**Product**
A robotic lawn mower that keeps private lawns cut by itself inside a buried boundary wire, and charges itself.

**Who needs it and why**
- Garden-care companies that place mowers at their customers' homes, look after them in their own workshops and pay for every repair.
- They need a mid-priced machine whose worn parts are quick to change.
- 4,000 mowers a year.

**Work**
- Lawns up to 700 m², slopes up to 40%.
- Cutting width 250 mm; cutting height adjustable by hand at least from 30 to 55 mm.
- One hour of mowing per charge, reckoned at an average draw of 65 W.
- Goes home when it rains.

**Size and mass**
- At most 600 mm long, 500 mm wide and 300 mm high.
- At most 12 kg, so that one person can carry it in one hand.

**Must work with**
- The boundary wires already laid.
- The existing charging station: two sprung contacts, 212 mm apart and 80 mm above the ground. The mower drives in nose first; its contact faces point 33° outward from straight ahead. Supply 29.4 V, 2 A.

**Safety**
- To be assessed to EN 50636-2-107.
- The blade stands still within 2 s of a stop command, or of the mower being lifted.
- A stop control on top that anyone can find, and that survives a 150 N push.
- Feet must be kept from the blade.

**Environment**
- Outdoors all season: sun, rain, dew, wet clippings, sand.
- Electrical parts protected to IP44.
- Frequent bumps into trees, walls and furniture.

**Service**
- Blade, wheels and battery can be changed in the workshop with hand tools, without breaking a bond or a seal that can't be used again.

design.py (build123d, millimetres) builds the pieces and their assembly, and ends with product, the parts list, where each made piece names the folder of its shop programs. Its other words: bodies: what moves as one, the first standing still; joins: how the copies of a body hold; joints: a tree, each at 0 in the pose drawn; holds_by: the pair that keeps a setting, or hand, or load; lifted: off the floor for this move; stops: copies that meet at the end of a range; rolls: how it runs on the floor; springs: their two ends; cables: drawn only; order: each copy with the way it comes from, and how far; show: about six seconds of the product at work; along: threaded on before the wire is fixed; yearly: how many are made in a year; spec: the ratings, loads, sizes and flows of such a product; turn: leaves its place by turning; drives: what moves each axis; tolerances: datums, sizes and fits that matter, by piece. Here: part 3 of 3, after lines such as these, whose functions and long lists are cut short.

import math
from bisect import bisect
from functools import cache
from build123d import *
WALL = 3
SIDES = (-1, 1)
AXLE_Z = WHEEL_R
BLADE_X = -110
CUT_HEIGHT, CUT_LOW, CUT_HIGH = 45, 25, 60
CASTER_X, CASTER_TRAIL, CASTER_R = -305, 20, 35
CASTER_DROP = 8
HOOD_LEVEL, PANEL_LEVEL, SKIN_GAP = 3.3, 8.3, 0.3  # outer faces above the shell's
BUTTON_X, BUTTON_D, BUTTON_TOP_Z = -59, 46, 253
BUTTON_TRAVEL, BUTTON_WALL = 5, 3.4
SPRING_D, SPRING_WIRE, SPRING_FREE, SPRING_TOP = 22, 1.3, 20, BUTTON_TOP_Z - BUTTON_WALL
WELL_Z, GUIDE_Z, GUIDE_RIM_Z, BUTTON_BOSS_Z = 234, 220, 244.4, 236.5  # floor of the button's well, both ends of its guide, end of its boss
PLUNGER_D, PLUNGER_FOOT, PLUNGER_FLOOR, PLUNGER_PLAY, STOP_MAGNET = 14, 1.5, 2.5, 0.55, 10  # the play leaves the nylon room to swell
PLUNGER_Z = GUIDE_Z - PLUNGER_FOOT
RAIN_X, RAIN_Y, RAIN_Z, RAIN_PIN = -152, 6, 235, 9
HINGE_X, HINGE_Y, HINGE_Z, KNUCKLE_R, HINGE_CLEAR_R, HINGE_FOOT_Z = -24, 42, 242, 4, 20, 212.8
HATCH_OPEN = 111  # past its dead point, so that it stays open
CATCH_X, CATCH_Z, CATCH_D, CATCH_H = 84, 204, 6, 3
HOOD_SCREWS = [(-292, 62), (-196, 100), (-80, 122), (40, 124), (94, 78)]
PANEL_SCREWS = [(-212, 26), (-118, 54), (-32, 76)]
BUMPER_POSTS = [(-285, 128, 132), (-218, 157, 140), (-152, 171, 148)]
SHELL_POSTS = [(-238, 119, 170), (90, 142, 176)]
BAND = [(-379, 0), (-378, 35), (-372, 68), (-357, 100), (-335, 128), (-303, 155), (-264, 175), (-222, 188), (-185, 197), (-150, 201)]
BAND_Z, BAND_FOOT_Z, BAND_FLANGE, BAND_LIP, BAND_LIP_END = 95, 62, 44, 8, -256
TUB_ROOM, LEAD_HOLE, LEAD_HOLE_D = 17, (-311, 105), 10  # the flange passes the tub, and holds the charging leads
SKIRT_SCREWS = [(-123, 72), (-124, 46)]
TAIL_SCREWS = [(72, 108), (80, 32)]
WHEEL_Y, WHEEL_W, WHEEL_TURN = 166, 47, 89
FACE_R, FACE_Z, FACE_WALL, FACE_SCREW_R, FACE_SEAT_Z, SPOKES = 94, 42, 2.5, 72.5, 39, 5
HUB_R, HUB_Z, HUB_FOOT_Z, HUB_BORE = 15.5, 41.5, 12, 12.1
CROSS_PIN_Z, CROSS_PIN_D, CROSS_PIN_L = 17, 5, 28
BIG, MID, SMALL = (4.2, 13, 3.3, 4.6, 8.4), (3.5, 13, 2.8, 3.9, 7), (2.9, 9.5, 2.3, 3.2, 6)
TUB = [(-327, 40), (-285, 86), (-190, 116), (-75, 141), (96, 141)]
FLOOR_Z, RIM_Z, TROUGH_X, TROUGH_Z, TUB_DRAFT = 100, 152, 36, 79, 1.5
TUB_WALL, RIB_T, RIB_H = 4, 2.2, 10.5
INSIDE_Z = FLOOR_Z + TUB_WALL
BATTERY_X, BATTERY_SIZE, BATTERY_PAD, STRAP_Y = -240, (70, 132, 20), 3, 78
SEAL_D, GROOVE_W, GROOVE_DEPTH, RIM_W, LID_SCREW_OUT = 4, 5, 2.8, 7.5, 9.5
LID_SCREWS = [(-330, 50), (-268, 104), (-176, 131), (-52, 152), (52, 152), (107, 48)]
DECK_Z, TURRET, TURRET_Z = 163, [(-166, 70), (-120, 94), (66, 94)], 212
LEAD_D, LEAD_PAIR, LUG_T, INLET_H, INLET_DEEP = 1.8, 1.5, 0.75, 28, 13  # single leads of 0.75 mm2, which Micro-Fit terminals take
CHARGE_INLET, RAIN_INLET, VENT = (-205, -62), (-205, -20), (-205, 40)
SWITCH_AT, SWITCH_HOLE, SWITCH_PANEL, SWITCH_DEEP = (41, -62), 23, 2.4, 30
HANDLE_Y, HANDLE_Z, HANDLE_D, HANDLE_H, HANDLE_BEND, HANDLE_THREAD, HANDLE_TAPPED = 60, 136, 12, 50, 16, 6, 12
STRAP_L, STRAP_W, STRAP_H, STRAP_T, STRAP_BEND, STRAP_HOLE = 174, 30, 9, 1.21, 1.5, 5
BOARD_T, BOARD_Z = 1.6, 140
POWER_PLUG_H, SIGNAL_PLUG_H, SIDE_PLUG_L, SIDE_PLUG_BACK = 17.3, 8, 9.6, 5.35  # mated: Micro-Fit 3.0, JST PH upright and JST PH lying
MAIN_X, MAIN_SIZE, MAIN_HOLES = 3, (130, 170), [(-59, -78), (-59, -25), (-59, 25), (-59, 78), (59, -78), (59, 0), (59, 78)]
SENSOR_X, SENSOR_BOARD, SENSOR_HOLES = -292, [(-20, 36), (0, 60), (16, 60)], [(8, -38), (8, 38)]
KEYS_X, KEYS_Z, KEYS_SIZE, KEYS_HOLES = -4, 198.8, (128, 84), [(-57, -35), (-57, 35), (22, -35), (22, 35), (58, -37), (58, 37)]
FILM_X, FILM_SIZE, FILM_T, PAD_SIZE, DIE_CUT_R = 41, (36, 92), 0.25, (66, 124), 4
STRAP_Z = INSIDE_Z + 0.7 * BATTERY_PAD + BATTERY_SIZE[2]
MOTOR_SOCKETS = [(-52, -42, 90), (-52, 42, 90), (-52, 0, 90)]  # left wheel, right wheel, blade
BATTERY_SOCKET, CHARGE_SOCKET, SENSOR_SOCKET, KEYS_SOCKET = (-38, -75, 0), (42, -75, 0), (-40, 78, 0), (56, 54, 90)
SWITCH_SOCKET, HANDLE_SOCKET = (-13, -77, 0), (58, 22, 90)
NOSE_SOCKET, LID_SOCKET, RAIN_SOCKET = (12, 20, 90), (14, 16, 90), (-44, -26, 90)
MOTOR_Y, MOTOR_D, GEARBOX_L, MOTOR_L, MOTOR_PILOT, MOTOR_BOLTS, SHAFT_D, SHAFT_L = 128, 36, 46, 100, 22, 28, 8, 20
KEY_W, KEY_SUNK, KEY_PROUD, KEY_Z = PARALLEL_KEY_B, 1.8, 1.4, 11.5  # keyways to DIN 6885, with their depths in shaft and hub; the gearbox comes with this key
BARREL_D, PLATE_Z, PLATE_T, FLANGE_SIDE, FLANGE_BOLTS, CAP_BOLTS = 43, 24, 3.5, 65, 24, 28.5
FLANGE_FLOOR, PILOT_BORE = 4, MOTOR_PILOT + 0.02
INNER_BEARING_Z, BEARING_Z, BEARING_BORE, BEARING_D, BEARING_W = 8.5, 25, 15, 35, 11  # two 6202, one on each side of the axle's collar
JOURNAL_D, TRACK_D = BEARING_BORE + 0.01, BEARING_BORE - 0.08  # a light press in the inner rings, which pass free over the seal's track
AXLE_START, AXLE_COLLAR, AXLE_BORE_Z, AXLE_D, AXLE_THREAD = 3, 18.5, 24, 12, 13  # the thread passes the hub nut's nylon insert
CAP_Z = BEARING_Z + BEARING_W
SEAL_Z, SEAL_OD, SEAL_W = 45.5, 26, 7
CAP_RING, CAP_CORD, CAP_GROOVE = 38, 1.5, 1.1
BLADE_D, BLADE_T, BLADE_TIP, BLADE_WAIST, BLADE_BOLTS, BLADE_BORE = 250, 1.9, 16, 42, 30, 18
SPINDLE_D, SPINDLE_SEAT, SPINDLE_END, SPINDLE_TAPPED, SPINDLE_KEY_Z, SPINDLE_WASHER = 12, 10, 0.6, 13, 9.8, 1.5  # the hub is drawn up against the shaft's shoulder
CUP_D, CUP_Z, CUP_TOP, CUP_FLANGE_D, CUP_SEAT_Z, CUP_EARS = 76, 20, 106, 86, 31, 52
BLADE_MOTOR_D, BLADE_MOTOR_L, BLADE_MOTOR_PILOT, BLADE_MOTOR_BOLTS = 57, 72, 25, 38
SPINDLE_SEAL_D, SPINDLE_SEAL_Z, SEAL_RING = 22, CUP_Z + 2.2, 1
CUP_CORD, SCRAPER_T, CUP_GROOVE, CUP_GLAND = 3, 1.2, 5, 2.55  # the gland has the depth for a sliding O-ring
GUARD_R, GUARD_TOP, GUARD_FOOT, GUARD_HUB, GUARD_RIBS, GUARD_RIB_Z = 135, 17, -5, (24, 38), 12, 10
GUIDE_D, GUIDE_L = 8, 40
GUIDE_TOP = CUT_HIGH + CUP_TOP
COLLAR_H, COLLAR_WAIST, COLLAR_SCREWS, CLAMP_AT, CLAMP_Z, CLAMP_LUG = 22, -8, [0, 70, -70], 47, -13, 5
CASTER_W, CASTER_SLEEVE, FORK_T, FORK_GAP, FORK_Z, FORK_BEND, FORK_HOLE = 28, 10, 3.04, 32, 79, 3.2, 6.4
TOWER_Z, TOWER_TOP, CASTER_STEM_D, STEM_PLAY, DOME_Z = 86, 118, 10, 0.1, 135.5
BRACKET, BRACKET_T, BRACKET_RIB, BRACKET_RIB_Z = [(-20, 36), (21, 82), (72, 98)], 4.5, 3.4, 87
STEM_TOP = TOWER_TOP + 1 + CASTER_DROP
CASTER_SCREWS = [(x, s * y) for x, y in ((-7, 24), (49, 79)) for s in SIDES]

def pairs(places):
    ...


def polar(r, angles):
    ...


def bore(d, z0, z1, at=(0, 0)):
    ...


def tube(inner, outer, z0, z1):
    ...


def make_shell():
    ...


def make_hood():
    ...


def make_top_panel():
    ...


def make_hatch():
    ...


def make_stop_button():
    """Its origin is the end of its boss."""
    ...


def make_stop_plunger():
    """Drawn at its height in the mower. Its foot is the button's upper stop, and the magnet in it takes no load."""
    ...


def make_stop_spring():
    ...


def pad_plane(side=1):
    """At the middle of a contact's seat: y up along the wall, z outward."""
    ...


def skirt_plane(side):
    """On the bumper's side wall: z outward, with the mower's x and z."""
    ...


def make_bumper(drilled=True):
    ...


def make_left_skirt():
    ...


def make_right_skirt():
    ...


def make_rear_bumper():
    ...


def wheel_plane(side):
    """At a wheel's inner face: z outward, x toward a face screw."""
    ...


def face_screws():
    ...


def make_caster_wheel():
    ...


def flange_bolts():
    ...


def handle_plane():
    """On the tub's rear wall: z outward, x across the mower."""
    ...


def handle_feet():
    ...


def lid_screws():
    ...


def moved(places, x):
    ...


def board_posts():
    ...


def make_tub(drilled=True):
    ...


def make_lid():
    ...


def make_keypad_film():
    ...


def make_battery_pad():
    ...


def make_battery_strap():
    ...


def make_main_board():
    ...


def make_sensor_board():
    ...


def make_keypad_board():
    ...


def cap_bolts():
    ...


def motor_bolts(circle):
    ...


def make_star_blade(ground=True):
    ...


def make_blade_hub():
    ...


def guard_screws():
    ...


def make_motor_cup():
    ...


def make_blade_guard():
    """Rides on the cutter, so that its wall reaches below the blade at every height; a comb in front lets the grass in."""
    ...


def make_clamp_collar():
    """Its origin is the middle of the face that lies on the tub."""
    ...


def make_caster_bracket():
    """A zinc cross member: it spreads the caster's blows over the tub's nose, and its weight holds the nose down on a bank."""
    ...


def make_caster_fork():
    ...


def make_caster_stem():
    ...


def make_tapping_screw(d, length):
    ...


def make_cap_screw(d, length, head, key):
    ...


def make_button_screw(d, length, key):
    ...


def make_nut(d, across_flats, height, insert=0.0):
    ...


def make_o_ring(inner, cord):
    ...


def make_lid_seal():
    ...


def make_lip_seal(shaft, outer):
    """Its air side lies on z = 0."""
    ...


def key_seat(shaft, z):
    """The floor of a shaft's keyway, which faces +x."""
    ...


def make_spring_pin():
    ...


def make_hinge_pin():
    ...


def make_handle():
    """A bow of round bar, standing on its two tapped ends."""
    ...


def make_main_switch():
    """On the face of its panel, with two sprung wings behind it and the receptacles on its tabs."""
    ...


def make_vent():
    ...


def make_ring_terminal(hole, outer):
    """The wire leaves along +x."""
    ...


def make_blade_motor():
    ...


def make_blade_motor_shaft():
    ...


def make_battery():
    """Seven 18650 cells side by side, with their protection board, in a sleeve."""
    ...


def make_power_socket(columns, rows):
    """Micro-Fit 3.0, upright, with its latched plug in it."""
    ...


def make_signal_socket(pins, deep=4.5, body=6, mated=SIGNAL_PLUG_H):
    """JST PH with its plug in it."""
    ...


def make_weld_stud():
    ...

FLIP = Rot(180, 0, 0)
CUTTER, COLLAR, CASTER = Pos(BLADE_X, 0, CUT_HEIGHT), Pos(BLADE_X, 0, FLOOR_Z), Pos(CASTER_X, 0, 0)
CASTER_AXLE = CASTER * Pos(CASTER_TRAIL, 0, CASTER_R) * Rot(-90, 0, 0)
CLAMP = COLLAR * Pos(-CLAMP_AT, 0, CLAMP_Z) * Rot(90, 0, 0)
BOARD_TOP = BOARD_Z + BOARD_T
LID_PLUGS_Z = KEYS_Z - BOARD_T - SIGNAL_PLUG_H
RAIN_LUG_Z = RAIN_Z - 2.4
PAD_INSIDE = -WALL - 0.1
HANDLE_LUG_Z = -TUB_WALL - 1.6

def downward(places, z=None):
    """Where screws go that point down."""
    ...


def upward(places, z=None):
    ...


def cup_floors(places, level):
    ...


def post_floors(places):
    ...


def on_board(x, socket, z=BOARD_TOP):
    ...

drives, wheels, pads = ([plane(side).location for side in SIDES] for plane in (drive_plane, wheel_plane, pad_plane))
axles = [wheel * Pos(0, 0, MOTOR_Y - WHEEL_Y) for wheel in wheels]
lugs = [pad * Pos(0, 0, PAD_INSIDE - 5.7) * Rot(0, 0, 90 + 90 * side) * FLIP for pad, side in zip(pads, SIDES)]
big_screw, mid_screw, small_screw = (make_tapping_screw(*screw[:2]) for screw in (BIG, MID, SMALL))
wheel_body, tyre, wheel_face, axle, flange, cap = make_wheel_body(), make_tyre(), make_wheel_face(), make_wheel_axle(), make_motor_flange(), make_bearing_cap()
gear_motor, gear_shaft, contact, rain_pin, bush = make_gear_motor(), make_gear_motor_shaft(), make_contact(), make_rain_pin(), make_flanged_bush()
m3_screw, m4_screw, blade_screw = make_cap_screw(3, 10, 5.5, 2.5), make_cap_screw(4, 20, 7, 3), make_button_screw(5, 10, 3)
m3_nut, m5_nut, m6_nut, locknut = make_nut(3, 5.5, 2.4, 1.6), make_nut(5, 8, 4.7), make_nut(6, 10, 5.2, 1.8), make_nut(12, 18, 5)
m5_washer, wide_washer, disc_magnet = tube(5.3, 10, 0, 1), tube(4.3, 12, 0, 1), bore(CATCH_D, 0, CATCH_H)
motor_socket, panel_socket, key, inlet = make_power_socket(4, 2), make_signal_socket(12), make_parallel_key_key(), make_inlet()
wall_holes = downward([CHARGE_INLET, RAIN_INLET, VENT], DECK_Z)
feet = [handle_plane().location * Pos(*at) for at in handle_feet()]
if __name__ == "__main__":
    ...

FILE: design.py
    assembly = Compound(children=[
        Location() * make_tub(),  # Tub-1
        Pos(0, 0, RIM_Z - GROOVE_DEPTH / 2) * make_lid_seal(),  # Lid seal-1
        Location() * make_lid(),  # Lid-1
        *[place * big_screw for place in downward(lid_screws(), RIM_Z + WALL)],  # Lid screw
        Pos(FILM_X, 0, TURRET_Z) * make_keypad_film(),  # Keypad film-1
        Pos(*SWITCH_AT, TURRET_Z) * make_main_switch(),  # Main switch-1
        wall_holes[0] * Pos(0, 0, SEAL_RING) * inlet,  # Charge inlet-1
        wall_holes[1] * Pos(0, 0, SEAL_RING) * inlet,  # Rain inlet-1
        wall_holes[2] * Pos(0, 0, SEAL_RING) * make_vent(),  # Vent-1
        *[place * tube(12, 15, -0.1, SEAL_RING + 0.1) for place in wall_holes],  # Gland seal
        *[place * Pos(0, 0, -TUB_WALL - 5) * locknut for place in wall_holes],  # Locknut
        handle_plane().location * Pos(0, 0, SEAL_RING) * make_handle(),  # Handle-1
        *[foot * tube(5.9, 11, -0.1, SEAL_RING + 0.1) for foot in feet],  # Handle seal
        *[foot * Pos(0, 0, HANDLE_LUG_Z) * tube(6.4, 18, 0, 1.6) for foot in feet],  # Handle washer
        feet[1] * Pos(0, 0, HANDLE_LUG_Z) * Rot(0, 0, -90) * FLIP * make_ring_terminal(6.4, 11),  # Handle terminal-1
        *[foot * Pos(0, 0, HANDLE_LUG_Z - t) * FLIP * make_cap_screw(HANDLE_THREAD, 16, 10, 5) for foot, t in zip(feet, (0, LUG_T))],  # Handle screw with thread lock

        Location() * make_shell(),  # Shell-1
        *[place * big_screw for place in upward(post_floors(SHELL_POSTS))],  # Shell screw
        Location() * make_hood(),  # Hood-1
        *[place * big_screw for place in upward(cup_floors(HOOD_SCREWS, SKIN_GAP))],  # Hood screw
        Location() * make_top_panel(),  # Top panel-1
        *[place * big_screw for place in upward(cup_floors(PANEL_SCREWS, PANEL_LEVEL - WALL))],  # Panel screw
        Location() * make_hatch(),  # Hatch-1
        *[Pos(HINGE_X, side * HINGE_Y + 6, HINGE_Z) * Rot(90, 0, 0) * make_hinge_pin() for side in SIDES],  # Hinge pin
        *[Pos(CATCH_X, 0, z) * disc_magnet for z in (CATCH_Z, CATCH_Z - CATCH_H)],  # Catch magnet
        Pos(BUTTON_X, 0, BUTTON_BOSS_Z) * make_stop_button(),  # Stop button-1
        Pos(BUTTON_X, 0, 0) * make_stop_plunger(),  # Stop plunger-1
        Pos(BUTTON_X, 0, WELL_Z) * make_stop_spring(),  # Stop spring-1
        Pos(BUTTON_X, 0, PLUNGER_Z) * bore(STOP_MAGNET, 0, STOP_MAGNET),  # Stop magnet-1
        Pos(BUTTON_X, 0, BUTTON_BOSS_Z - PLUNGER_FLOOR) * FLIP * mid_screw,  # Button screw-1
        *[place * rain_pin for place in downward(pairs([(RAIN_X, RAIN_Y)]), RAIN_Z)],  # Rain pin
        *[place * Rot(0, 0, 180) * make_ring_terminal(3.2, 5.5) for place in upward(pairs([(RAIN_X, RAIN_Y)]), RAIN_LUG_Z)],  # Rain terminal
        *[place * m3_nut for place in upward(pairs([(RAIN_X, RAIN_Y)]), RAIN_LUG_Z - LUG_T)],  # Rain nut

        Location() * make_bumper(),  # Bumper-1
        *[place * big_screw for place in upward(post_floors(BUMPER_POSTS))],  # Bumper screw
        *[pad * contact for pad in pads],  # Charging contact
        *[pad * make_weld_stud() for pad in pads],  # Contact stud
        *[pad * Pos(0, 0, PAD_INSIDE) * FLIP * m5_washer for pad in pads],  # Contact washer
        *[pad * Pos(0, 0, PAD_INSIDE - z) * FLIP * m5_nut for z in (1, 6.45) for pad in pads],  # Contact nut
        *[lug * make_ring_terminal(5.3, 9) for lug in lugs],  # Contact terminal
        skirt_plane(-1).location * make_left_skirt(),  # Left skirt-1
        skirt_plane(1).location * make_right_skirt(),  # Right skirt-1
        *[skirt_plane(side).location * Pos(-side * x, z, -WALL + 0.08 * (z < BAND_FOOT_Z)) * FLIP * small_screw for side in SIDES for x, z in SKIRT_SCREWS],  # Skirt screw
        Location() * make_rear_bumper(),  # Rear bumper-1
        *[place * big_screw for place in upward(pairs(TAIL_SCREWS), FLOOR_Z - WALL)],  # Tail screw

        *[drive * flange for drive in drives],  # Motor flange
        *[drive * place * big_screw for drive in drives for place in downward(flange_bolts(), PLATE_Z + PLATE_T)],  # Flange screw
        *[drive * Pos(0, 0, PLATE_Z - 1.7) * make_o_ring(BARREL_D, 2.5) for drive in drives],  # Flange O-ring
        *[drive * gear_motor for drive in drives],  # Wheel motor
        *[place * gear_shaft for place in axles],  # Wheel motor shaft
        *[drive * place * m3_screw for drive in drives for place in downward(motor_bolts(MOTOR_BOLTS), FLANGE_FLOOR)],  # Wheel motor screw with thread lock
        *[place * axle for place in axles],  # Wheel axle
        *[place * key_seat(SHAFT_D, KEY_Z) * key for place in axles],  # Axle key
        *[place * Pos(0, 0, z) * tube(BEARING_BORE, 21.4, 0, BEARING_W) for place in axles for z in (INNER_BEARING_Z, BEARING_Z)],  # Bearing inner ring
        *[drive * Pos(0, 0, z) * tube(21.4, BEARING_D, 0, BEARING_W) for drive in drives for z in (INNER_BEARING_Z, BEARING_Z)],  # Bearing outer ring
        *[drive * cap for drive in drives],  # Bearing cap
        *[drive * Pos(0, 0, CAP_Z + CAP_GROOVE / 2) * make_o_ring(CAP_RING, CAP_CORD) for drive in drives],  # Cap O-ring
        *[drive * Pos(0, 0, SEAL_Z) * FLIP * make_lip_seal(BEARING_BORE, SEAL_OD) for drive in drives],  # Axle seal
        *[drive * place * mid_screw for drive in drives for place in downward(cap_bolts(), CAP_Z + WALL)],  # Cap screw
        *[wheel * Pos(0, 0, CROSS_PIN_Z) * Rot(0, 90, 0) * make_spring_pin() for wheel in wheels],  # Cross pin
        *[wheel * wheel_body for wheel in wheels],  # Wheel body
        *[wheel * tyre for wheel in wheels],  # Tyre
        *[wheel * wheel_face for wheel in wheels],  # Wheel face
        *[wheel * place * mid_screw for wheel in wheels for place in downward(face_screws(), FACE_SEAT_Z)],  # Face screw
        *[wheel * Pos(0, 0, HUB_Z) * tube(8.4, 16, 0, 1.6) for wheel in wheels],  # Hub washer
        *[wheel * Pos(0, 0, HUB_Z + 1.6) * make_nut(8, 13, 6.8, 2.7) for wheel in wheels],  # Hub nut

        CUTTER * make_motor_cup(),  # Motor cup-1
        CUTTER * Pos(0, 0, SPINDLE_SEAL_Z) * make_lip_seal(SPINDLE_D, SPINDLE_SEAL_D),  # Spindle seal-1
        CUTTER * make_blade_motor(),  # Blade motor-1
        CUTTER * make_blade_motor_shaft(),  # Blade motor shaft-1
        *[CUTTER * place * m4_screw for place in upward(motor_bolts(BLADE_MOTOR_BOLTS), CUP_Z - SEAL_RING)],  # Blade motor screw with thread lock
        *[CUTTER * place * tube(3.9, 7.2, -0.1, SEAL_RING + 0.1) for place in upward(motor_bolts(BLADE_MOTOR_BOLTS), CUP_Z)],  # Screw seal
        CUTTER * make_blade_guard(),  # Blade guard-1
        *[CUTTER * place * big_screw for place in upward(guard_screws(), GUARD_TOP - WALL - 1)],  # Guard screw
        CUTTER * make_blade_hub(),  # Blade hub-1
        CUTTER * key_seat(SPINDLE_SEAT, SPINDLE_KEY_Z) * key,  # Spindle key-1
        CUTTER * FLIP * tube(4.3, 15, 0, SPINDLE_WASHER),  # Spindle washer-1
        CUTTER * Pos(0, 0, -SPINDLE_WASHER) * FLIP * make_button_screw(4, 12, 2.5),  # Spindle screw with thread lock-1
        CUTTER * make_star_blade(),  # Star blade-1
        *[CUTTER * place * blade_screw for place in upward(motor_bolts(BLADE_BOLTS), 0)],  # Blade screw with nylon patch
        *[place * tube(4.3, GUIDE_D, 0, GUIDE_L) for place in downward(pairs([(BLADE_X, CUP_EARS)]), GUIDE_TOP - GUIDE_L)],  # Guide post
        *[place * wide_washer for place in downward(pairs([(BLADE_X, CUP_EARS)]), GUIDE_TOP)],  # Stop washer
        *[place * make_tapping_screw(BIG[0], 50) for place in downward(pairs([(BLADE_X, CUP_EARS)]), GUIDE_TOP + 1)],  # Guide screw
        COLLAR * Pos(0, 0, CUP_GROOVE - CUP_CORD / 2) * make_o_ring(CUP_D, CUP_CORD),  # Cup O-ring-1
        COLLAR * tube(CUP_D + 0.1, CUP_D + 2 * CUP_GLAND - 0.1, 0, SCRAPER_T),  # Scraper ring-1
        COLLAR * make_clamp_collar(),  # Clamp collar-1
        *[COLLAR * place * big_screw for place in upward(polar(CUP_EARS, COLLAR_SCREWS), -WALL)],  # Collar screw
        CLAMP * Pos(0, 0, CLAMP_LUG) * m5_washer,  # Clamp washer-1
        CLAMP * Pos(0, 0, CLAMP_LUG + 1) * make_cap_screw(5, 20, 8.5, 4),  # Clamp screw-1
        CLAMP * Pos(0, 0, -CLAMP_LUG) * FLIP * Rot(0, 0, 90) * make_nut(5, 8, 4.7, 1.5),  # Clamp nut-1

        CASTER * make_caster_bracket(),  # Caster bracket-1
        *[CASTER * place * big_screw for place in upward(CASTER_SCREWS, FLOOR_Z - BRACKET_T)],  # Caster screw
        *[CASTER * place * bush for place in (Pos(0, 0, TOWER_Z) * FLIP, Pos(0, 0, TOWER_TOP))],  # Caster bush
        CASTER * make_caster_stem(),  # Caster stem-1
        CASTER * Pos(0, 0, STEM_TOP) * wide_washer,  # Stem washer-1
        CASTER * Pos(0, 0, STEM_TOP + 1) * tube(4, 12, 0, 3),  # Lift magnet-1
        CASTER * Pos(0, 0, STEM_TOP + 4) * make_button_screw(4, 12, 2.5),  # Stem screw with thread lock-1
        CASTER * make_caster_fork(),  # Caster fork-1
        CASTER * Pos(0, 0, FORK_Z) * FLIP * m6_nut,  # Stem nut-1
        CASTER_AXLE * make_caster_wheel(),  # Caster wheel-1
        CASTER_AXLE * tube(6.4, CASTER_SLEEVE, -FORK_GAP / 2, FORK_GAP / 2),  # Caster sleeve-1
        CASTER_AXLE * Pos(0, 0, -FORK_GAP / 2 - FORK_T) * FLIP * make_cap_screw(6, 50, 10, 5),  # Caster bolt-1
        CASTER_AXLE * Pos(0, 0, FORK_GAP / 2 + FORK_T) * m6_nut,  # Caster nut-1

        Pos(BATTERY_X, 0, INSIDE_Z) * make_battery_pad(),  # Battery pad-1
        Pos(BATTERY_X, 0, STRAP_Z - BATTERY_SIZE[2]) * make_battery(),  # Battery-1
        Pos(BATTERY_X, 0, STRAP_Z) * make_battery_strap(),  # Battery strap-1
        *[place * big_screw for place in downward(pairs([(BATTERY_X, STRAP_Y)]), STRAP_Z + STRAP_T)],  # Strap screw
        Pos(MAIN_X, 0, BOARD_Z) * make_main_board(),  # Main board-1
        Pos(SENSOR_X, 0, BOARD_Z) * make_sensor_board(),  # Sensor board-1
        *[place * small_screw for place in downward(board_posts(), BOARD_TOP)],  # Board screw
        Pos(KEYS_X, 0, KEYS_Z - BOARD_T) * make_keypad_board(),  # Keypad board-1
        *[place * small_screw for place in upward(moved(KEYS_HOLES, KEYS_X), KEYS_Z - BOARD_T)],  # Keypad screw
        *[on_board(MAIN_X, socket) * motor_socket for socket in MOTOR_SOCKETS[:2]],  # Motor socket
        on_board(MAIN_X, MOTOR_SOCKETS[2]) * make_power_socket(6, 2),  # Blade socket-1
        on_board(MAIN_X, SWITCH_SOCKET) * make_power_socket(2, 2),  # Switch socket-1
        on_board(MAIN_X, HANDLE_SOCKET) * make_signal_socket(2),  # Handle socket-1
        on_board(MAIN_X, BATTERY_SOCKET) * make_power_socket(3, 2),  # Battery socket-1
        on_board(MAIN_X, CHARGE_SOCKET) * make_power_socket(2, 1),  # Charge socket-1

        on_board(MAIN_X, SENSOR_SOCKET) * make_signal_socket(6),  # Sensor socket-1
        on_board(SENSOR_X, NOSE_SOCKET) * Pos(0, SIDE_PLUG_BACK, 2.4) * Rot(90, 0, 0) * make_signal_socket(6, 4.8, 7.6, SIDE_PLUG_L),  # Nose socket-1
        on_board(MAIN_X, KEYS_SOCKET) * panel_socket,  # Keypad socket-1
        on_board(KEYS_X, LID_SOCKET, KEYS_Z - BOARD_T) * FLIP * panel_socket,  # Keypad socket-2
        on_board(KEYS_X, RAIN_SOCKET, KEYS_Z - BOARD_T) * FLIP * make_signal_socket(2),  # Rain socket-1
    ])


# ---------------------------------------------------------------- product

UP, DOWN, AHEAD, ASTERN = [0, 0, 1], [0, 0, -1], [-1, 0, 0], [1, 0, 0]
PUSH = 140  # newtons, from both wheels at their peak torque
GREY, BLACK = "#4b4c50 plastic", "#1b1b1d plastic"
WHEEL_MOTOR = "brushless planetary gear motor 36 mm, 24 V 60 W 3.4 A, gearbox 139:1, 7.1 N m at 57.5 rpm, keyed shaft 8, with Hall sensors as encoder"
BLADE_MOTOR = "brushless motor 57 mm, 24 V 100 W 5.5 A, 0.25 N m at 4000 rpm, two ball bearings, shaft 12 with a keyed end of 10, with Hall sensors as encoder"


def made(name, material, finish):
    return {name: {"folder": name.lower().replace(" ", "_"), "material": material, "finish": finish}}


def bought(what, *names, **more):
    return {name: {"bought": what, **more} for name in names}


def thread(male, d, pitch, z0, z1, at=(0, 0)):
    return {"male": male, "d": d, "pitch": pitch, "from": [*at, z0], "to": [*at, z1]}


def socket(what, name, grams):  # socket and plug come apart, and are drawn as one body
    return bought(f"{what}, keyed board socket with its plug", name, material="pa6", finish="white plastic", grams=grams)


def each(name, count, lot=1):
    """The names of the copies in a lot."""
    return [f"{name}-{(lot - 1) * count + k + 1}" for k in range(count)]


def put(copies, way=None, travel=0):
    step = {"put": [copies] if isinstance(copies, str) else copies}
    return {**step, "from": list(way), "travel": travel} if way else step


def group(name, *steps):
    return {"group": name, "steps": list(steps)}


def wheel_copies(n):
    return [*(f"{name}-{n}" for name in ("Wheel body", "Tyre", "Wheel face", "Hub washer", "Hub nut", "Wheel axle", "Cross pin", "Axle key", "Wheel motor shaft")),
            *each("Bearing inner ring", 2, n), *each("Face screw", SPOKES, n)]


def drive_steps(n, side):
    out, inward, spoke = (0, side, 0), (0, -side, 0), wheel_plane(side).x_dir
    inner, outer = (list(rings) for rings in zip(each("Bearing inner ring", 2, n), each("Bearing outer ring", 2, n)))
    return [group(f"cap {n}", put(f"Bearing cap-{n}"), put(f"Axle seal-{n}", inward, 15), put(f"Cap O-ring-{n}", inward, 15)),
            group(f"axle {n}", put(f"Wheel axle-{n}"), put(inner, inward, 25), put(outer, out, 70)),  # the bearings are pressed on before the axle meets the gearbox
            group(f"motor {n}", put([f"Wheel motor-{n}", f"Wheel motor shaft-{n}"]), put(f"Axle key-{n}", spoke, 20)),
            group(f"drive {n}", put(f"Motor flange-{n}"), put(f"@motor {n}", inward, 30), put(each("Wheel motor screw with thread lock", 4, n), out, 45),
                  put(f"@axle {n}", out, 40), put(f"@cap {n}", out, 60), put(each("Cap screw", 4, n), out, 20), put(f"Cross pin-{n}", spoke, 30),
                  put(f"Flange O-ring-{n}", inward, 130)),
            put(f"@drive {n}", out, 135), put(each("Flange screw", 4, n), out, 25)]


def contact_steps(n, side):
    out, inward = pad_plane(side).z_dir, -pad_plane(side).z_dir
    return [group(f"contact {n}", put(f"Charging contact-{n}"), put(f"Contact stud-{n}", inward, 10)), put(f"@contact {n}", out, 25),
            put(f"Contact washer-{n}", inward, 16), put(f"Contact nut-{n}", inward, 16), put(f"Contact terminal-{n}", inward, 16), put(f"Contact nut-{n + 2}", inward, 16),
            put(f"{'Left' if side < 0 else 'Right'} skirt-1", skirt_plane(side).z_dir, 15), put(each("Skirt screw", 2, n), -skirt_plane(side).z_dir, 15)]


def wheel_steps(n, side):
    out = (0, side, 0)
    return [group(f"wheel {n}", put(f"Wheel body-{n}"), put(f"Tyre-{n}", out, 50), put(f"Wheel face-{n}", out, 25), put(each("Face screw", SPOKES, n), out, 25)),
            put(f"@wheel {n}", out, 70), put(f"Hub washer-{n}", out, 20), put(f"Hub nut-{n}", out, 20)]


def plug(x, socket, z=BOARD_TOP + POWER_PLUG_H, aside=0.0):
    return [x + socket[0] + aside, socket[1], z]


def cable(d, finish, *points):
    """Points are a place and a way on the frame, or a body's name before them."""
    return {"d": d, "finish": finish, "through": [[*(["frame"] * (len(point) == 2)), *(p if isinstance(p, str) else list(p) for p in point)] for point in points]}


def wheel_lead(side, socket):
    return cable(5, "black rubber", ((-6, side * (MOTOR_Y - MOTOR_L), AXLE_Z), (0, -side, 0)), ((-23, side * 11, 115), AHEAD), ((-40, side * 28, 119), (0, side, 0.2)),
                 ((-60, side * 48, 127), (-1, 0, 0.3)), ((-83, side * 46, 156), UP), ((-66, side * 43, 176), ASTERN), (plug(MAIN_X, socket), DOWN))


def charge_lead(side):
    """From a contact up through the bumper's flange to the plug on the lid."""
    pad, (x, y), (u, v) = pad_plane(side), CHARGE_INLET, LEAD_HOLE
    start = pad.from_local_coords((-side * 12.5, 0, PAD_INSIDE - 7.35))
    over_lid = {-1: [((-262, -84, 176), (0.9, 0.3, 0.3))], 1: [((-266, 62, 170), (0.2, -1, 0)), ((-262, -30, 172), (0.2, -1, 0.1))]}
    return cable(LEAD_D, "red rubber" if side < 0 else "black rubber", (start, pad.x_dir * -side), ((-324, side * 112, 84), (0.8, side * -0.3, 0.5)), ((u, side * v, 106), UP),
                 ((-298, side * 100, 148), (0.45, side * -0.2, 0.9)), ((-283, side * 90, 166), (0.8, side * -0.5, 0.3)), *over_lid[side],
                 ((x - 13, y + side * LEAD_PAIR, 202), ASTERN), ((x, y + side * LEAD_PAIR, DECK_Z + SEAL_RING + INLET_H), DOWN))


def charge_tail(side):
    """From the socket on the lid, along the tub's wall to the main board."""
    (x, y), apart = CHARGE_INLET, side * LEAD_PAIR
    return cable(LEAD_D, "red rubber" if side < 0 else "black rubber", ((x, y + apart, DECK_Z + SEAL_RING - INLET_DEEP), DOWN), ((-188, y - 12 + apart, 139), (0.8, -0.6, 0)),
                 ((-150, -98 + apart, 143), (1, -0.2, 0)), ((-60, -106 + apart, 147), ASTERN), ((4, -94 + apart, 151), (0.8, 0.5, 0.4)),
                 ((30 - apart, -77 + apart, 172 - apart), (1, 0.2, 0)), (plug(MAIN_X, CHARGE_SOCKET, aside=-apart), DOWN))


def handle_lead():
    start = handle_plane().from_local_coords((HANDLE_Y, -12.5, HANDLE_LUG_Z - 1.65))
    return cable(LEAD_D, "black rubber", (start, DOWN), ((80, HANDLE_Y - 2, 114), (-1, -0.3, 0)), ((75, 46, 128), (0, -0.6, 0.8)), ((74, 34, 147), (-0.2, -0.5, 0.8)),
                 ((66, HANDLE_SOCKET[1] + 4, 156), (-0.8, -0.6, 0)), (plug(MAIN_X, HANDLE_SOCKET, BOARD_TOP + SIGNAL_PLUG_H), DOWN))


def rain_lead(side):
    """From a rain pin to the plug on the lid, with a loop that lets the cover be lifted and unplugged."""
    (x, y), lug = RAIN_INLET, (RAIN_X - 12.5, side * RAIN_Y, RAIN_LUG_Z - 1.65)
    return cable(LEAD_D, "black rubber", (lug, AHEAD), ((-176, side * RAIN_Y, 219), (-0.4, 0, -0.9)), ((-186 + side, 22 + side, 185), (-0.2, 0.7, -0.6)),
                 ((-210, 60 + side, 176), AHEAD), ((-245 - side, 30, 174), (0, -1, 0)), ((-243 - side, -8, 181), (0.3, -0.8, 0.5)),
                 ((x - 11, y - side * LEAD_PAIR, 203), ASTERN), ((x, y - side * LEAD_PAIR, DECK_Z + SEAL_RING + INLET_H), DOWN))


def inlet_lead(side):
    x, y = RAIN_INLET
    return cable(LEAD_D, "black rubber", ((x, y + side * LEAD_PAIR, DECK_Z + SEAL_RING - INLET_DEEP), DOWN), ((-187, y - 12 + side * LEAD_PAIR, 141), (0.8, -0.5, 0)),
                 ((-160, -48 + side * LEAD_PAIR, 158), (0.5, -0.3, 0.8)), ((-115, -38 + side, 180), (1, 0.3, 0)), ((-57, RAIN_SOCKET[1] + side, 179), ASTERN),
                 ([KEYS_X + RAIN_SOCKET[0], RAIN_SOCKET[1] + side, LID_PLUGS_Z], UP))


MAIN_SOCKETS = [*each("Motor socket", 2), *(f"{name} socket-1" for name in ("Blade", "Battery", "Switch", "Charge", "Sensor", "Keypad", "Handle"))]

product = {
    "name": "Robotic lawn mower",
    "yearly": 4000,
    "pieces": {
        **made("Shell", "ASA", GREY), **made("Hood", "ASA", BLACK), **made("Top panel", "ASA", GREY), **made("Hatch", "PC", GREY),
        **made("Stop button", "ASA", "#d8392b plastic"), **made("Stop plunger", "PA6", "white plastic"),
        **made("Stop spring", "stainless steel 304", "stainless steel"),
        **made("Rain pin", "stainless steel 303", "stainless steel"), **made("Bumper", "PP", BLACK), **made("Rear bumper", "PP", BLACK),
        **made("Left skirt", "ASA", GREY), **made("Right skirt", "ASA", GREY), **made("Charging contact", "stainless steel 304", "stainless steel"),
        **made("Tub", "PA6-GF30 V0", BLACK), **made("Lid", "PA6-GF30 V0", BLACK),
        **made("Keypad film", "PET", "light grey plastic"),  # self-adhesive, and clear over the lamps
        **made("Motor flange", "PA6-GF30", BLACK), **made("Bearing cap", "PA6-GF30", BLACK), **made("Wheel axle", "stainless steel 303", "stainless steel"),
        **made("Wheel body", "PA6-GF30", BLACK), **made("Tyre", "rubber EPDM", "black rubber"), **made("Wheel face", "ASA", "#242426 plastic"),
        **made("Motor cup", "PA6-GF30", BLACK), **made("Clamp collar", "PA6-GF30", BLACK), **made("Blade guard", "PA6-GF30", BLACK),
        **made("Blade hub", "aluminium 6061-T6", "aluminium"),
        **made("Star blade", "stainless steel 420", "stainless steel"), **made("Caster bracket", "zinc", "black paint"), **made("Caster stem", "stainless steel 303", "stainless steel"),
        **made("Caster fork", "stainless steel 304", "stainless steel"), **made("Caster wheel", "PA6", BLACK),
        **made("Battery pad", "foam", "black foam"), **made("Battery strap", "galvanised steel DX51D", "zinc steel"),
        **made("Main board", "FR4", "green"), **made("Sensor board", "FR4", "green"), **made("Keypad board", "FR4", "green"),

        **bought(WHEEL_MOTOR, "Wheel motor", material="steel", finish="steel", grams=585, threads=[thread(False, 3, 0.5, 0, -8, at) for at in motor_bolts(MOTOR_BOLTS)]),
        **bought(WHEEL_MOTOR, "Wheel motor shaft", material="steel", finish="steel", grams=15),
        **bought(BLADE_MOTOR, "Blade motor", material="aluminium", finish="blackened steel", grams=830,
                 threads=[thread(False, 4, 0.7, CUP_SEAT_Z, CUP_SEAT_Z + 11, at) for at in motor_bolts(BLADE_MOTOR_BOLTS)]),
        **bought(BLADE_MOTOR, "Blade motor shaft", material="stainless steel", finish="stainless steel", grams=78, threads=[thread(False, 4, 0.7, SPINDLE_END, SPINDLE_TAPPED)]),
        **bought("lithium-ion battery pack 25.9 V 3.5 Ah, 7 cells 18650 rated for 10 A, with protection circuit and thermistor", "Battery", material="pvc", finish="blue plastic", grams=450),
        **socket("Micro-Fit 3.0 2 x 4, 8.5 A", "Motor socket", 3), **socket("Micro-Fit 3.0 2 x 3, 8.5 A a pin", "Battery socket", 2), **socket("Micro-Fit 3.0 1 x 2, 8.5 A", "Charge socket", 1),
        **socket("Micro-Fit 3.0 2 x 6, 8.5 A a pin, two pins a phase", "Blade socket", 4), **socket("Micro-Fit 3.0 2 x 2, 8.5 A a pin, two pins a pole", "Switch socket", 1.5),
        **bought("round rocker switch, hole 23, on-off, sealed IP65, 16 A 30 V DC", "Main switch", material="pa6", finish="black plastic", grams=10),  # rocker and receptacles are one body with it
        **bought("bow handle, round bar 12, centres 120, 50 high, tapped M6, bare aluminium", "Handle", material="aluminium", finish="aluminium", grams=58,
                 threads=[thread(False, HANDLE_THREAD, 1, 0, HANDLE_TAPPED, at) for at in handle_feet()]),
        **socket("JST PH 6 pins", "Sensor socket", 1), **socket("JST PH 6 pins, side entry", "Nose socket", 1),
        **socket("JST PH 12 pins", "Keypad socket", 1.5), **socket("JST PH 2 pins", "Rain socket", 0.5), **socket("JST PH 2 pins", "Handle socket", 0.5),
        **bought("BEARING 6202", "Bearing inner ring", "Bearing outer ring"),  # type 2RS, sealed on both sides; balls and seals are not drawn
        **bought("rotary shaft seal 15 x 26 x 7, type AS with dust lip, nbr", "Axle seal", material="rubber", finish="black rubber", grams=5.5),
        **bought("rotary shaft seal 12 x 22 x 7, type AS with dust lip, nbr", "Spindle seal", material="rubber", finish="black rubber", grams=4.5),
        **bought("round sponge cord 4 mm, closed-cell EPDM foam, joined to a ring", "Lid seal", material="foam", finish="black foam", grams=8),
        **bought("ORING 43x2.5", "Flange O-ring"), **bought("ORING 38x1.5", "Cap O-ring"),
        **bought("ORING 76x3", "Cup O-ring"),  # its gland is packed with silicone grease
        **bought("back-up ring for an O-ring 76 x 3, PTFE, uncut", "Scraper ring", material="PTFE", finish="white plastic", grams=1.6),
        **bought("flanged plain bush 10 x 12 x 10, flange 18, plastic", "Caster bush", material="filled pa6 with solid lubricant", finish="dark grey plastic", grams=0.7),
        **bought("panel socket M12 x 1.5, 2 poles, power coding, 12 A, with its screw-on plug, IP67", "Charge inlet", material="pa6", finish="black plastic", grams=9,
                 threads=[thread(True, 12, 1.5, 0, -10)]),
        **bought("panel socket M12 x 1.5, 2 poles, with its screw-on plug, IP67", "Rain inlet", material="pa6", finish="black plastic", grams=9,
                 threads=[thread(True, 12, 1.5, 0, -10)]),  # the plug comes off, and is drawn as one body with the socket
        **bought("membrane vent plug M12 x 1.5, nylon, IP68", "Vent", material="pa6", finish="light grey plastic", grams=2, threads=[thread(True, 12, 1.5, 0, -10)]),
        **bought("gland locknut M12 x 1.5, nylon", "Locknut", material="pa6", finish="light grey plastic", grams=1, threads=[thread(False, 12, 1.5, 0, 5)]),
        **bought("sealing ring for an M12 gland, 12 x 15 x 1.2, EPDM", "Gland seal", material="rubber EPDM", finish="black rubber", grams=0.1),
        **bought("self-centring sealing washer M4, EPDM bonded to a steel ring", "Screw seal", material="rubber EPDM", finish="black rubber", grams=0.1),
        **bought("self-centring sealing washer M6, EPDM bonded to a steel ring", "Handle seal", material="rubber EPDM", finish="black rubber", grams=0.4),
        **bought("MAGNET 6x3", "Catch magnet"),
        **bought("MAGNET 10x10", "Stop magnet"),  # neodymium N42, south pole down; missing or reversed, it reads as a stop
        **bought("ring magnet 12 x 4 x 3, magnetised along, neodymium", "Lift magnet", material="neodymium", finish="nickel", grams=2.3),  # north pole up
        **bought("grooved pin ISO 8745 3 x 12, stainless", "Hinge pin", material="stainless steel", finish="stainless steel", grams=0.65),  # its ridges, 3.25 across, are not drawn
        **bought("tinned crimp cable lug, ring M3, 1 mm2", "Rain terminal", material="copper", finish="tin", grams=0.6),
        **bought("tinned crimp cable lug, ring M5, 1 mm2", "Contact terminal", material="copper", finish="tin", grams=0.8),
        **bought("tinned crimp cable lug, ring M6, 1 mm2", "Handle terminal", material="copper", finish="tin", grams=0.9),
        **bought("weld stud M5 x 16, ISO 13918 PT, stainless A2", "Contact stud", material="stainless steel 304", finish="stainless steel", grams=2.5, threads=[thread(True, 5, 0.8, -1, -16)]),
        **bought("parallel key DIN6885 A 3 x 3 x 16, steel C45", "Axle key", "Spindle key", material="steel C45", finish="bright steel", grams=1.08),
        **bought("slotted spring pin ISO 8752 5 x 28, heavy duty, stainless", "Cross pin", material="stainless steel", finish="stainless steel", grams=2.7),
        **bought("aluminium round spacer M4 x 40, plain, outside 8", "Guide post", material="aluminium", finish="aluminium", grams=3.9),
        **bought("round spacer M6 x 32, bore 6.4, outside 10, stainless", "Caster sleeve", material="stainless steel", finish="stainless steel", grams=11.7),
        **bought("large washer ISO7093 M4, 12 x 1, stainless", "Stop washer", "Stem washer", material="stainless steel", finish="stainless steel", grams=0.8),
        **bought("large washer ISO7093 M6, 18 x 1.6, stainless", "Handle washer", material="stainless steel", finish="stainless steel", grams=2.8),
        **bought("penny washer M4, 15 x 1.5, stainless", "Spindle washer", material="stainless steel", finish="stainless steel", grams=1.9),
        **bought("TAPPING 4.2x13", "Lid screw", "Shell screw", "Hood screw", "Panel screw", "Bumper screw", "Tail screw", "Flange screw", "Collar screw", "Caster screw",
                 "Strap screw", "Guard screw", finish="stainless steel"),
        **bought("TAPPING 3.5x13", "Face screw", "Cap screw", "Button screw", finish="stainless steel"), **bought("TAPPING 4.2x50", "Guide screw", finish="stainless steel"),
        **bought("TAPPING 2.9x9.5", "Board screw", "Keypad screw", "Skirt screw", finish="stainless steel"),
        **{name: {"bought": what, "finish": "stainless steel"} for what, names in {
            "ISO4762 M3x10": ["Wheel motor screw with thread lock"], "ISO4762 M4x20": ["Blade motor screw with thread lock"], "ISO4762 M5x20": ["Clamp screw"], "ISO4762 M6x50": ["Caster bolt"],
            "ISO7380 M4x12": ["Spindle screw with thread lock", "Stem screw with thread lock"], "ISO7380 M5x10": ["Blade screw with nylon patch"],
            "ISO4762 M6x16": ["Handle screw with thread lock"], "ISO10511 M3": ["Rain nut"], "ISO4032 M5": ["Contact nut"], "ISO7040 M5": ["Clamp nut"],
            "ISO7040 M6": ["Stem nut", "Caster nut"], "ISO7040 M8": ["Hub nut"], "ISO7089 M5": ["Contact washer", "Clamp washer"], "ISO7089 M8": ["Hub washer"],
        }.items() for name in names},
    },
    "bodies": {
        "frame": ["Tub-1"],
        "left wheel": wheel_copies(1),
        "right wheel": wheel_copies(2),
        "cutter": ["Motor cup-1", "Spindle seal-1", "Blade motor-1", *each("Blade motor screw with thread lock", 4), *each("Screw seal", 4), "Blade guard-1", *each("Guard screw", 4)],
        "blade": ["Blade motor shaft-1", "Blade hub-1", "Spindle key-1", "Spindle washer-1", "Spindle screw with thread lock-1", "Star blade-1", *each("Blade screw with nylon patch", 4)],
        "caster": ["Caster stem-1", "Stem washer-1", "Lift magnet-1", "Stem screw with thread lock-1", "Caster fork-1", "Stem nut-1", "Caster sleeve-1", "Caster bolt-1", "Caster nut-1"],
        "caster wheel": ["Caster wheel-1"],
        "hatch": ["Hatch-1", "Catch magnet-1"],
        "stop button": ["Stop button-1", "Stop plunger-1", "Stop magnet-1", "Button screw-1"],
    },
    "joins": [
        *([f"{a}-{n}", f"{b}-{n}", how] for n in (1, 2) for a, b, how in (
            ("Axle seal", "Bearing cap", "press"), ("Cross pin", "Wheel axle", "press"), ("Contact stud", "Charging contact", "weld"))),
        *([ring, f"Wheel axle-{n}", "press"] for n in (1, 2) for ring in each("Bearing inner ring", 2, n)),
        *([pin, "Top panel-1", "press"] for pin in each("Hinge pin", 2)),
        *([bush, "Caster bracket-1", "press"] for bush in each("Caster bush", 2)),
        ["Spindle seal-1", "Motor cup-1", "press"], ["Stop magnet-1", "Stop plunger-1", "glue"], ["Main switch-1", "Lid-1", "snap"],
        ["Catch magnet-1", "Hatch-1", "glue"], ["Catch magnet-2", "Hood-1", "glue"], ["Keypad film-1", "Lid-1", "glue"], ["Battery pad-1", "Tub-1", "glue"],
        *([copy, "Main board-1", "solder"] for copy in MAIN_SOCKETS),
        ["Nose socket-1", "Sensor board-1", "solder"], ["Keypad socket-2", "Keypad board-1", "solder"], ["Rain socket-1", "Keypad board-1", "solder"],
    ],
    "joints": [
        *({"name": name, "type": "hinge", "on": "frame", "moves": name, "at": [0, side * WHEEL_Y, AXLE_Z], "axis": [0, -1, 0]}
          for name, side in (("left wheel", -1), ("right wheel", 1))),
        {"name": "cutting height", "type": "slide", "on": "frame", "moves": "cutter", "at": [BLADE_X, 0, FLOOR_Z], "axis": UP,
         "range": [CUT_LOW - CUT_HEIGHT, CUT_HIGH - CUT_HEIGHT], "holds_by": ["Clamp collar-1", "Motor cup-1"]},
        {"name": "blade", "type": "hinge", "on": "cutter", "moves": "blade", "at": [BLADE_X, 0, CUT_HEIGHT], "axis": DOWN},
        {"name": "caster", "type": "turn-slide", "on": "frame", "moves": "caster", "at": [CASTER_X, 0, FLOOR_Z], "axis": UP,
         "range": {"slide": [-CASTER_DROP, 0], "turn": [-180, 180]}, "lifted": True, "holds_by": "load"},  # the mower's weight pushes it home, and it swivels without end
        {"name": "caster wheel", "type": "hinge", "on": "caster", "moves": "caster wheel", "at": [CASTER_X + CASTER_TRAIL, 0, CASTER_R], "axis": [0, -1, 0]},
        {"name": "hatch", "type": "hinge", "on": "frame", "moves": "hatch", "at": [HINGE_X, 0, HINGE_Z], "axis": [0, -1, 0], "range": [0, HATCH_OPEN],
         "holds_by": "hand"},  # open, its weight keeps it on its stop; shut, the two magnets hold it
        {"name": "stop button", "type": "slide", "on": "frame", "moves": "stop button", "at": [BUTTON_X, 0, WELL_Z], "axis": DOWN, "range": [0, BUTTON_TRAVEL]},
    ],
    "stops": [
        {"joint": "cutting height", "at": CUT_LOW - CUT_HEIGHT, "between": ["Motor cup-1", "Tub-1"]},
        {"joint": "cutting height", "at": CUT_HIGH - CUT_HEIGHT, "between": ["Motor cup-1", "Stop washer-1"]},
        {"joint": "caster.slide", "at": 0, "between": ["Caster stem-1", "Caster bush-1"]},
        {"joint": "caster.slide", "at": -CASTER_DROP, "between": ["Stem washer-1", "Caster bush-2"]},
        {"joint": "hatch", "at": 0, "between": ["Catch magnet-1", "Catch magnet-2"]},
        {"joint": "hatch", "at": HATCH_OPEN, "between": ["Hatch-1", "Top panel-1"]},
        {"joint": "stop button", "at": 0, "between": ["Stop plunger-1", "Top panel-1"]},
        {"joint": "stop button", "at": BUTTON_TRAVEL, "between": ["Stop button-1", "Top panel-1"]},
    ],
    "springs": [{"copy": "Stop spring-1", "from": ["frame", [BUTTON_X, 0, WELL_Z]], "to": ["stop button", [BUTTON_X, 0, SPRING_TOP]]}],
    "drives": [
        *({"joint": name, "by": [f"Wheel motor-{n}", f"Wheel motor shaft-{n}"], "rated": 7.1, "peak": 8, "speed": 252, "brake": False}
          for name, n in (("left wheel", 1), ("right wheel", 2))),
        {"joint": "blade", "by": ["Blade motor-1", "Blade motor shaft-1"], "rated": 0.25, "peak": 0.35, "speed": 24000, "brake": False},
    ],
    "rolls": {"along": AHEAD, "wheels": [["left wheel", "Tyre-1"], ["right wheel", "Tyre-2"], ["caster wheel", "Caster wheel-1"]]},
    # Rails: the battery gives 25.9 V (29.4 V full) through a 15 A fuse and the main switch. From there a MOSFET switch (60 V 50 A) feeds the three bridges,
    #   an LM2594HV makes 5 V 0.5 A for drivers, Hall sensors and buzzer, and an AMS1117 3.3 V for the logic. The first key or the station wakes these two,
    #   and they stay on for 3 s after the processor lets go. The nose contacts bring 29.4 V 2 A through a plug on the lid, a diode, a fuse and a switch
    #   to the battery's side of the main switch.
    # Wheel motors (3.4 A, limited to 3.8 for both together) and blade motor (5.5 A, limited to 7.7): each has an AMT49413 with six 60 V 60 A MOSFETs and a shunt, by an 8-core lead.
    #   It reads the Hall sensors, and brakes by shorting the phases, also with the bridges' rail cut: the blade draws 19 A for a moment and stands in 1.9 s.
    #   The processor reads all three currents: a push on an obstacle, wheels in the air, and the grass load. It holds their sum to 9.5 A.
    # Stop button: two Hall sensors on the keypad board, by the 12-core lead, each of which says run only between 8 and 17.5 mT. Either brakes all three motors.
    #   One also clears a latch that cuts the bridges' rail until the start key is pressed; the other cuts it through the processor.
    # Boundary coils and lift sensor: on the sensor board, by a 6-core lead. Handle: a touch sensor on the main board, by one lead.
    #   Lift or touch brakes the blade by itself, and leaves the wheels free to back off.
    # Keys and lamps: on the keypad board. Rain pins: by two wires, through a plug on the lid, to the keypad board. Main switch: by a 4-core lead.
    "cables": [
        cable(5, "red rubber", ((BATTERY_X + BATTERY_SIZE[0] / 2, -56, 118), ASTERN), ((-140, -72, 128), (1, -0.3, 0.4)), ((-90, -80, 157), (1, 0, 0.7)),
              ((-54, -76, 177), ASTERN), (plug(MAIN_X, BATTERY_SOCKET), DOWN)),
        *(wheel_lead(side, socket) for side, socket in zip(SIDES, MOTOR_SOCKETS)),
        cable(5, "black rubber", ("cutter", (BLADE_X - 18, 0, CUT_HEIGHT + CUP_SEAT_Z + BLADE_MOTOR_L), UP), ((-112, 26, 192), (0.8, 0.6, 0)), ((-76, 22, 188), (0.8, -0.6, -0.2)),
              (plug(MAIN_X, MOTOR_SOCKETS[2]), DOWN)),
        cable(4, "grey rubber", ((SENSOR_X + NOSE_SOCKET[0] + SIDE_PLUG_L - SIDE_PLUG_BACK, NOSE_SOCKET[1], BOARD_TOP + 2.4), ASTERN), ((-235, 32, 142), (0.8, 0.6, 0)), ((-170, 68, 143), (0.9, 0.4, 0)),
              ((-95, 78, 155), (1, 0, 0.3)), ((-54, 78, 166), ASTERN), (plug(MAIN_X, SENSOR_SOCKET, BOARD_TOP + SIGNAL_PLUG_H), DOWN)),
        cable(4.5, "grey rubber", (plug(KEYS_X, LID_SOCKET, LID_PLUGS_Z), DOWN), ((10, -2, 170), (0, -1, 0)), ((10, -36, 168), (0, -1, 0)), ((-8, -54, 168), AHEAD),
              ((-26, -36, 168), (0, 1, 0)), ((-26, 36, 168), (0, 1, 0)), ((-6, 56, 168), ASTERN), ((41, 54, 168), ASTERN),
              (plug(MAIN_X, KEYS_SOCKET, BOARD_TOP + SIGNAL_PLUG_H), DOWN)),  # its loop lets the lid be lifted aside
        cable(5, "red rubber", ((*SWITCH_AT, TURRET_Z - SWITCH_DEEP), DOWN), ((SWITCH_AT[0], -44, 164), (0, 1, 0)), ((31, -17, 173), (-0.6, 0.7, 0.35)),
              ((1, -18, 181), (-0.7, -0.7, 0)), ((MAIN_X + SWITCH_SOCKET[0], -58, 179), (0, -1, 0)), (plug(MAIN_X, SWITCH_SOCKET), DOWN)),
        handle_lead(),
        *(lead(side) for lead in (charge_lead, charge_tail, rain_lead, inlet_lead) for side in SIDES),
    ],
    "order": [
        put("Tub-1"),
        put(each("Handle seal", 2), handle_plane().z_dir, 10), put("Handle-1", handle_plane().z_dir, 20), put(each("Handle washer", 2), -handle_plane().z_dir, 15),
        put("Handle terminal-1", -handle_plane().z_dir, 15), put(each("Handle screw with thread lock", 2), -handle_plane().z_dir, 25),
        *drive_steps(1, -1), *drive_steps(2, 1),
        group("cutter", put("Motor cup-1"), put("Spindle seal-1", UP, 90), put(["Blade motor-1", "Blade motor shaft-1"], UP, 115),
              put(each("Screw seal", 4), DOWN, 10), put(each("Blade motor screw with thread lock", 4), DOWN, 30)),
        put("@cutter", UP, 130), put(each("Guide post", 2), UP, 50), put(each("Stop washer", 2), UP, 20), put(each("Guide screw", 2), UP, 60),
        put("Cup O-ring-1", DOWN, 65), put("Scraper ring-1", DOWN, 65),
        group("collar", put("Clamp collar-1"), put("Clamp nut-1", (0, 1, 0), 15), put("Clamp washer-1", (0, -1, 0), 15), put("Clamp screw-1", (0, -1, 0), 30)),
        put("@collar", DOWN, 65), put(each("Collar screw", 3), DOWN, 30),
        group("roller", put("Caster wheel-1"), put("Caster sleeve-1", (0, 1, 0), 40)),
        group("fork", put("Caster fork-1"), put("Caster stem-1", UP, 20), put("Stem nut-1", DOWN, 20), put("@roller", DOWN, 60), put("Caster bolt-1", (0, -1, 0), 55),
              put("Caster nut-1", (0, 1, 0), 20)),
        group("bracket", put("Caster bracket-1"), put("Caster bush-1", DOWN, 15), put("Caster bush-2", UP, 15)),
        group("caster", put("@bracket"), put("@fork", DOWN, 50), put("Stem washer-1", UP, 10), put("Lift magnet-1", UP, 10), put("Stem screw with thread lock-1", UP, 20)),
        put("@caster", DOWN, 50), put(each("Caster screw", len(CASTER_SCREWS)), DOWN, 25),
        put("Battery pad-1", UP, 60), put("Battery-1", UP, 60), put("Battery strap-1", UP, 50), put(each("Strap screw", 2), UP, 50),
        group("sensor board", put("Sensor board-1"), put("Nose socket-1", UP, 10)),
        group("main board", put("Main board-1"), put(MAIN_SOCKETS, UP, 10)),
        put("@sensor board", UP, 30), put("@main board", UP, 30), put(each("Board screw", len(board_posts())), UP, 30),
        group("keypad", put("Keypad board-1"), put(["Keypad socket-2", "Rain socket-1"], DOWN, 10)),
        group("lid", put("Lid-1"), put("@keypad", DOWN, 60), put(each("Keypad screw", len(KEYS_HOLES)), DOWN, 60), put("Keypad film-1", UP, 10),
              put(each("Gland seal", 3), UP, 10), put(["Charge inlet-1", "Rain inlet-1", "Vent-1"], UP, 20), put(each("Locknut", 3), DOWN, 20), put("Main switch-1", UP, 35)),
        put("Lid seal-1", UP, 40), put("@lid", UP, 40), put(each("Lid screw", 2 * len(LID_SCREWS)), UP, 25),
        group("lid of the keypad", put("Hatch-1"), put("Catch magnet-1", DOWN, 15)),
        group("top", put("Top panel-1"), put("Stop spring-1", UP, 25), put("Stop button-1", UP, 40), put("Stop plunger-1", DOWN, 35), put("Button screw-1", DOWN, 35),
              put("Stop magnet-1", DOWN, 15), put(each("Rain pin", 2), UP, 25), put(each("Rain terminal", 2), DOWN, 15), put(each("Rain nut", 2), DOWN, 15), put("@lid of the keypad", DOWN, 50),
              put("Hinge pin-1", (0, 1, 0), 14), put("Hinge pin-2", (0, -1, 0), 14)),
        group("hood", put("Hood-1"), put("Catch magnet-2", UP, 30), put("@top", UP, 50), put(each("Panel screw", 2 * len(PANEL_SCREWS)), DOWN, 25)),
        group("bumper", put("Bumper-1"), *contact_steps(1, -1), *contact_steps(2, 1)),
        group("cover", put("Shell-1"), put("@hood", UP, 150), put(each("Hood screw", 2 * len(HOOD_SCREWS)), DOWN, 25),
              put("@bumper", DOWN, 100), put(each("Bumper screw", 2 * len(BUMPER_POSTS)), DOWN, 110)),
        put("@cover", UP, 200), put(each("Shell screw", 2 * len(SHELL_POSTS)), DOWN, 90),
        put("Rear bumper-1", DOWN, 60), put(each("Tail screw", 2 * len(TAIL_SCREWS)), DOWN, 60),
        *wheel_steps(1, -1), *wheel_steps(2, 1),
        {"put": ["Spindle key-1"], "path": [[2.5, 0, 0], [0, 0, -25]]}, put("Blade guard-1", DOWN, 40), put(each("Guard screw", 4), DOWN, 35),
        put("Blade hub-1", DOWN, 30), put("Spindle washer-1", DOWN, 15), put("Spindle screw with thread lock-1", DOWN, 20),
        put("Star blade-1", DOWN, 20), put(each("Blade screw with nylon patch", 4), DOWN, 20),
    ],
    "show": [
        {"move": {"hatch": HATCH_OPEN, "cutting height": CUT_LOW - CUT_HEIGHT}, "seconds": 1},
        {"move": {"hatch": 0, "cutting height": 0, "blade": 360}, "seconds": 1},
        {"move": {"roll": 500, "blade": 3240}, "seconds": 3, "steady": True},
        {"move": {"stop button": BUTTON_TRAVEL, "blade": 3600}, "seconds": 0.5},
        {"move": {"stop button": 0, "caster.turn": 180}, "seconds": 0.8},
    ],
    "tolerances": {
        "Wheel axle": {"general": "ISO 2768-mK", "datums": [[(AXLE_COLLAR + BEARING_BORE) / 4, 0, BEARING_Z], [JOURNAL_D / 2, 0, CAP_Z - 5]],
                       "features": [{"at": [JOURNAL_D / 2, 0, CAP_Z - 5], "size": "js6", "ra": 0.8}]},
    },
    "spec": {"size": [540, 441, 252], "grams": 10700, "volts": 25.9, "watts": 65, "run_hours": 1, "use": "outdoor",
             "ip": 44,
             "loads": [*({"joint": name, "newton_metres": 8} for name in ("left wheel", "right wheel")), {"joint": "hatch", "newtons": 30},
                       {"joint": "stop button", "newtons": 150}, {"on": "Bumper-1", "newtons": PUSH, "way": ASTERN, "at": [BAND[0][0], 0, 80]},
                       {"on": "Caster wheel-1", "newtons": PUSH, "way": ASTERN, "at": [CASTER_X + CASTER_TRAIL - CASTER_R, 0, CASTER_R]},
                       *({"on": "Handle-1", "newtons": newtons, "way": way, "at": [TUB[-1][0] + HANDLE_H - HANDLE_D / 2, 0, HANDLE_Z]}
                         for newtons, way in ((80, UP), (160, ASTERN)))]},  # the tail raised, and the mower carried nose down
}
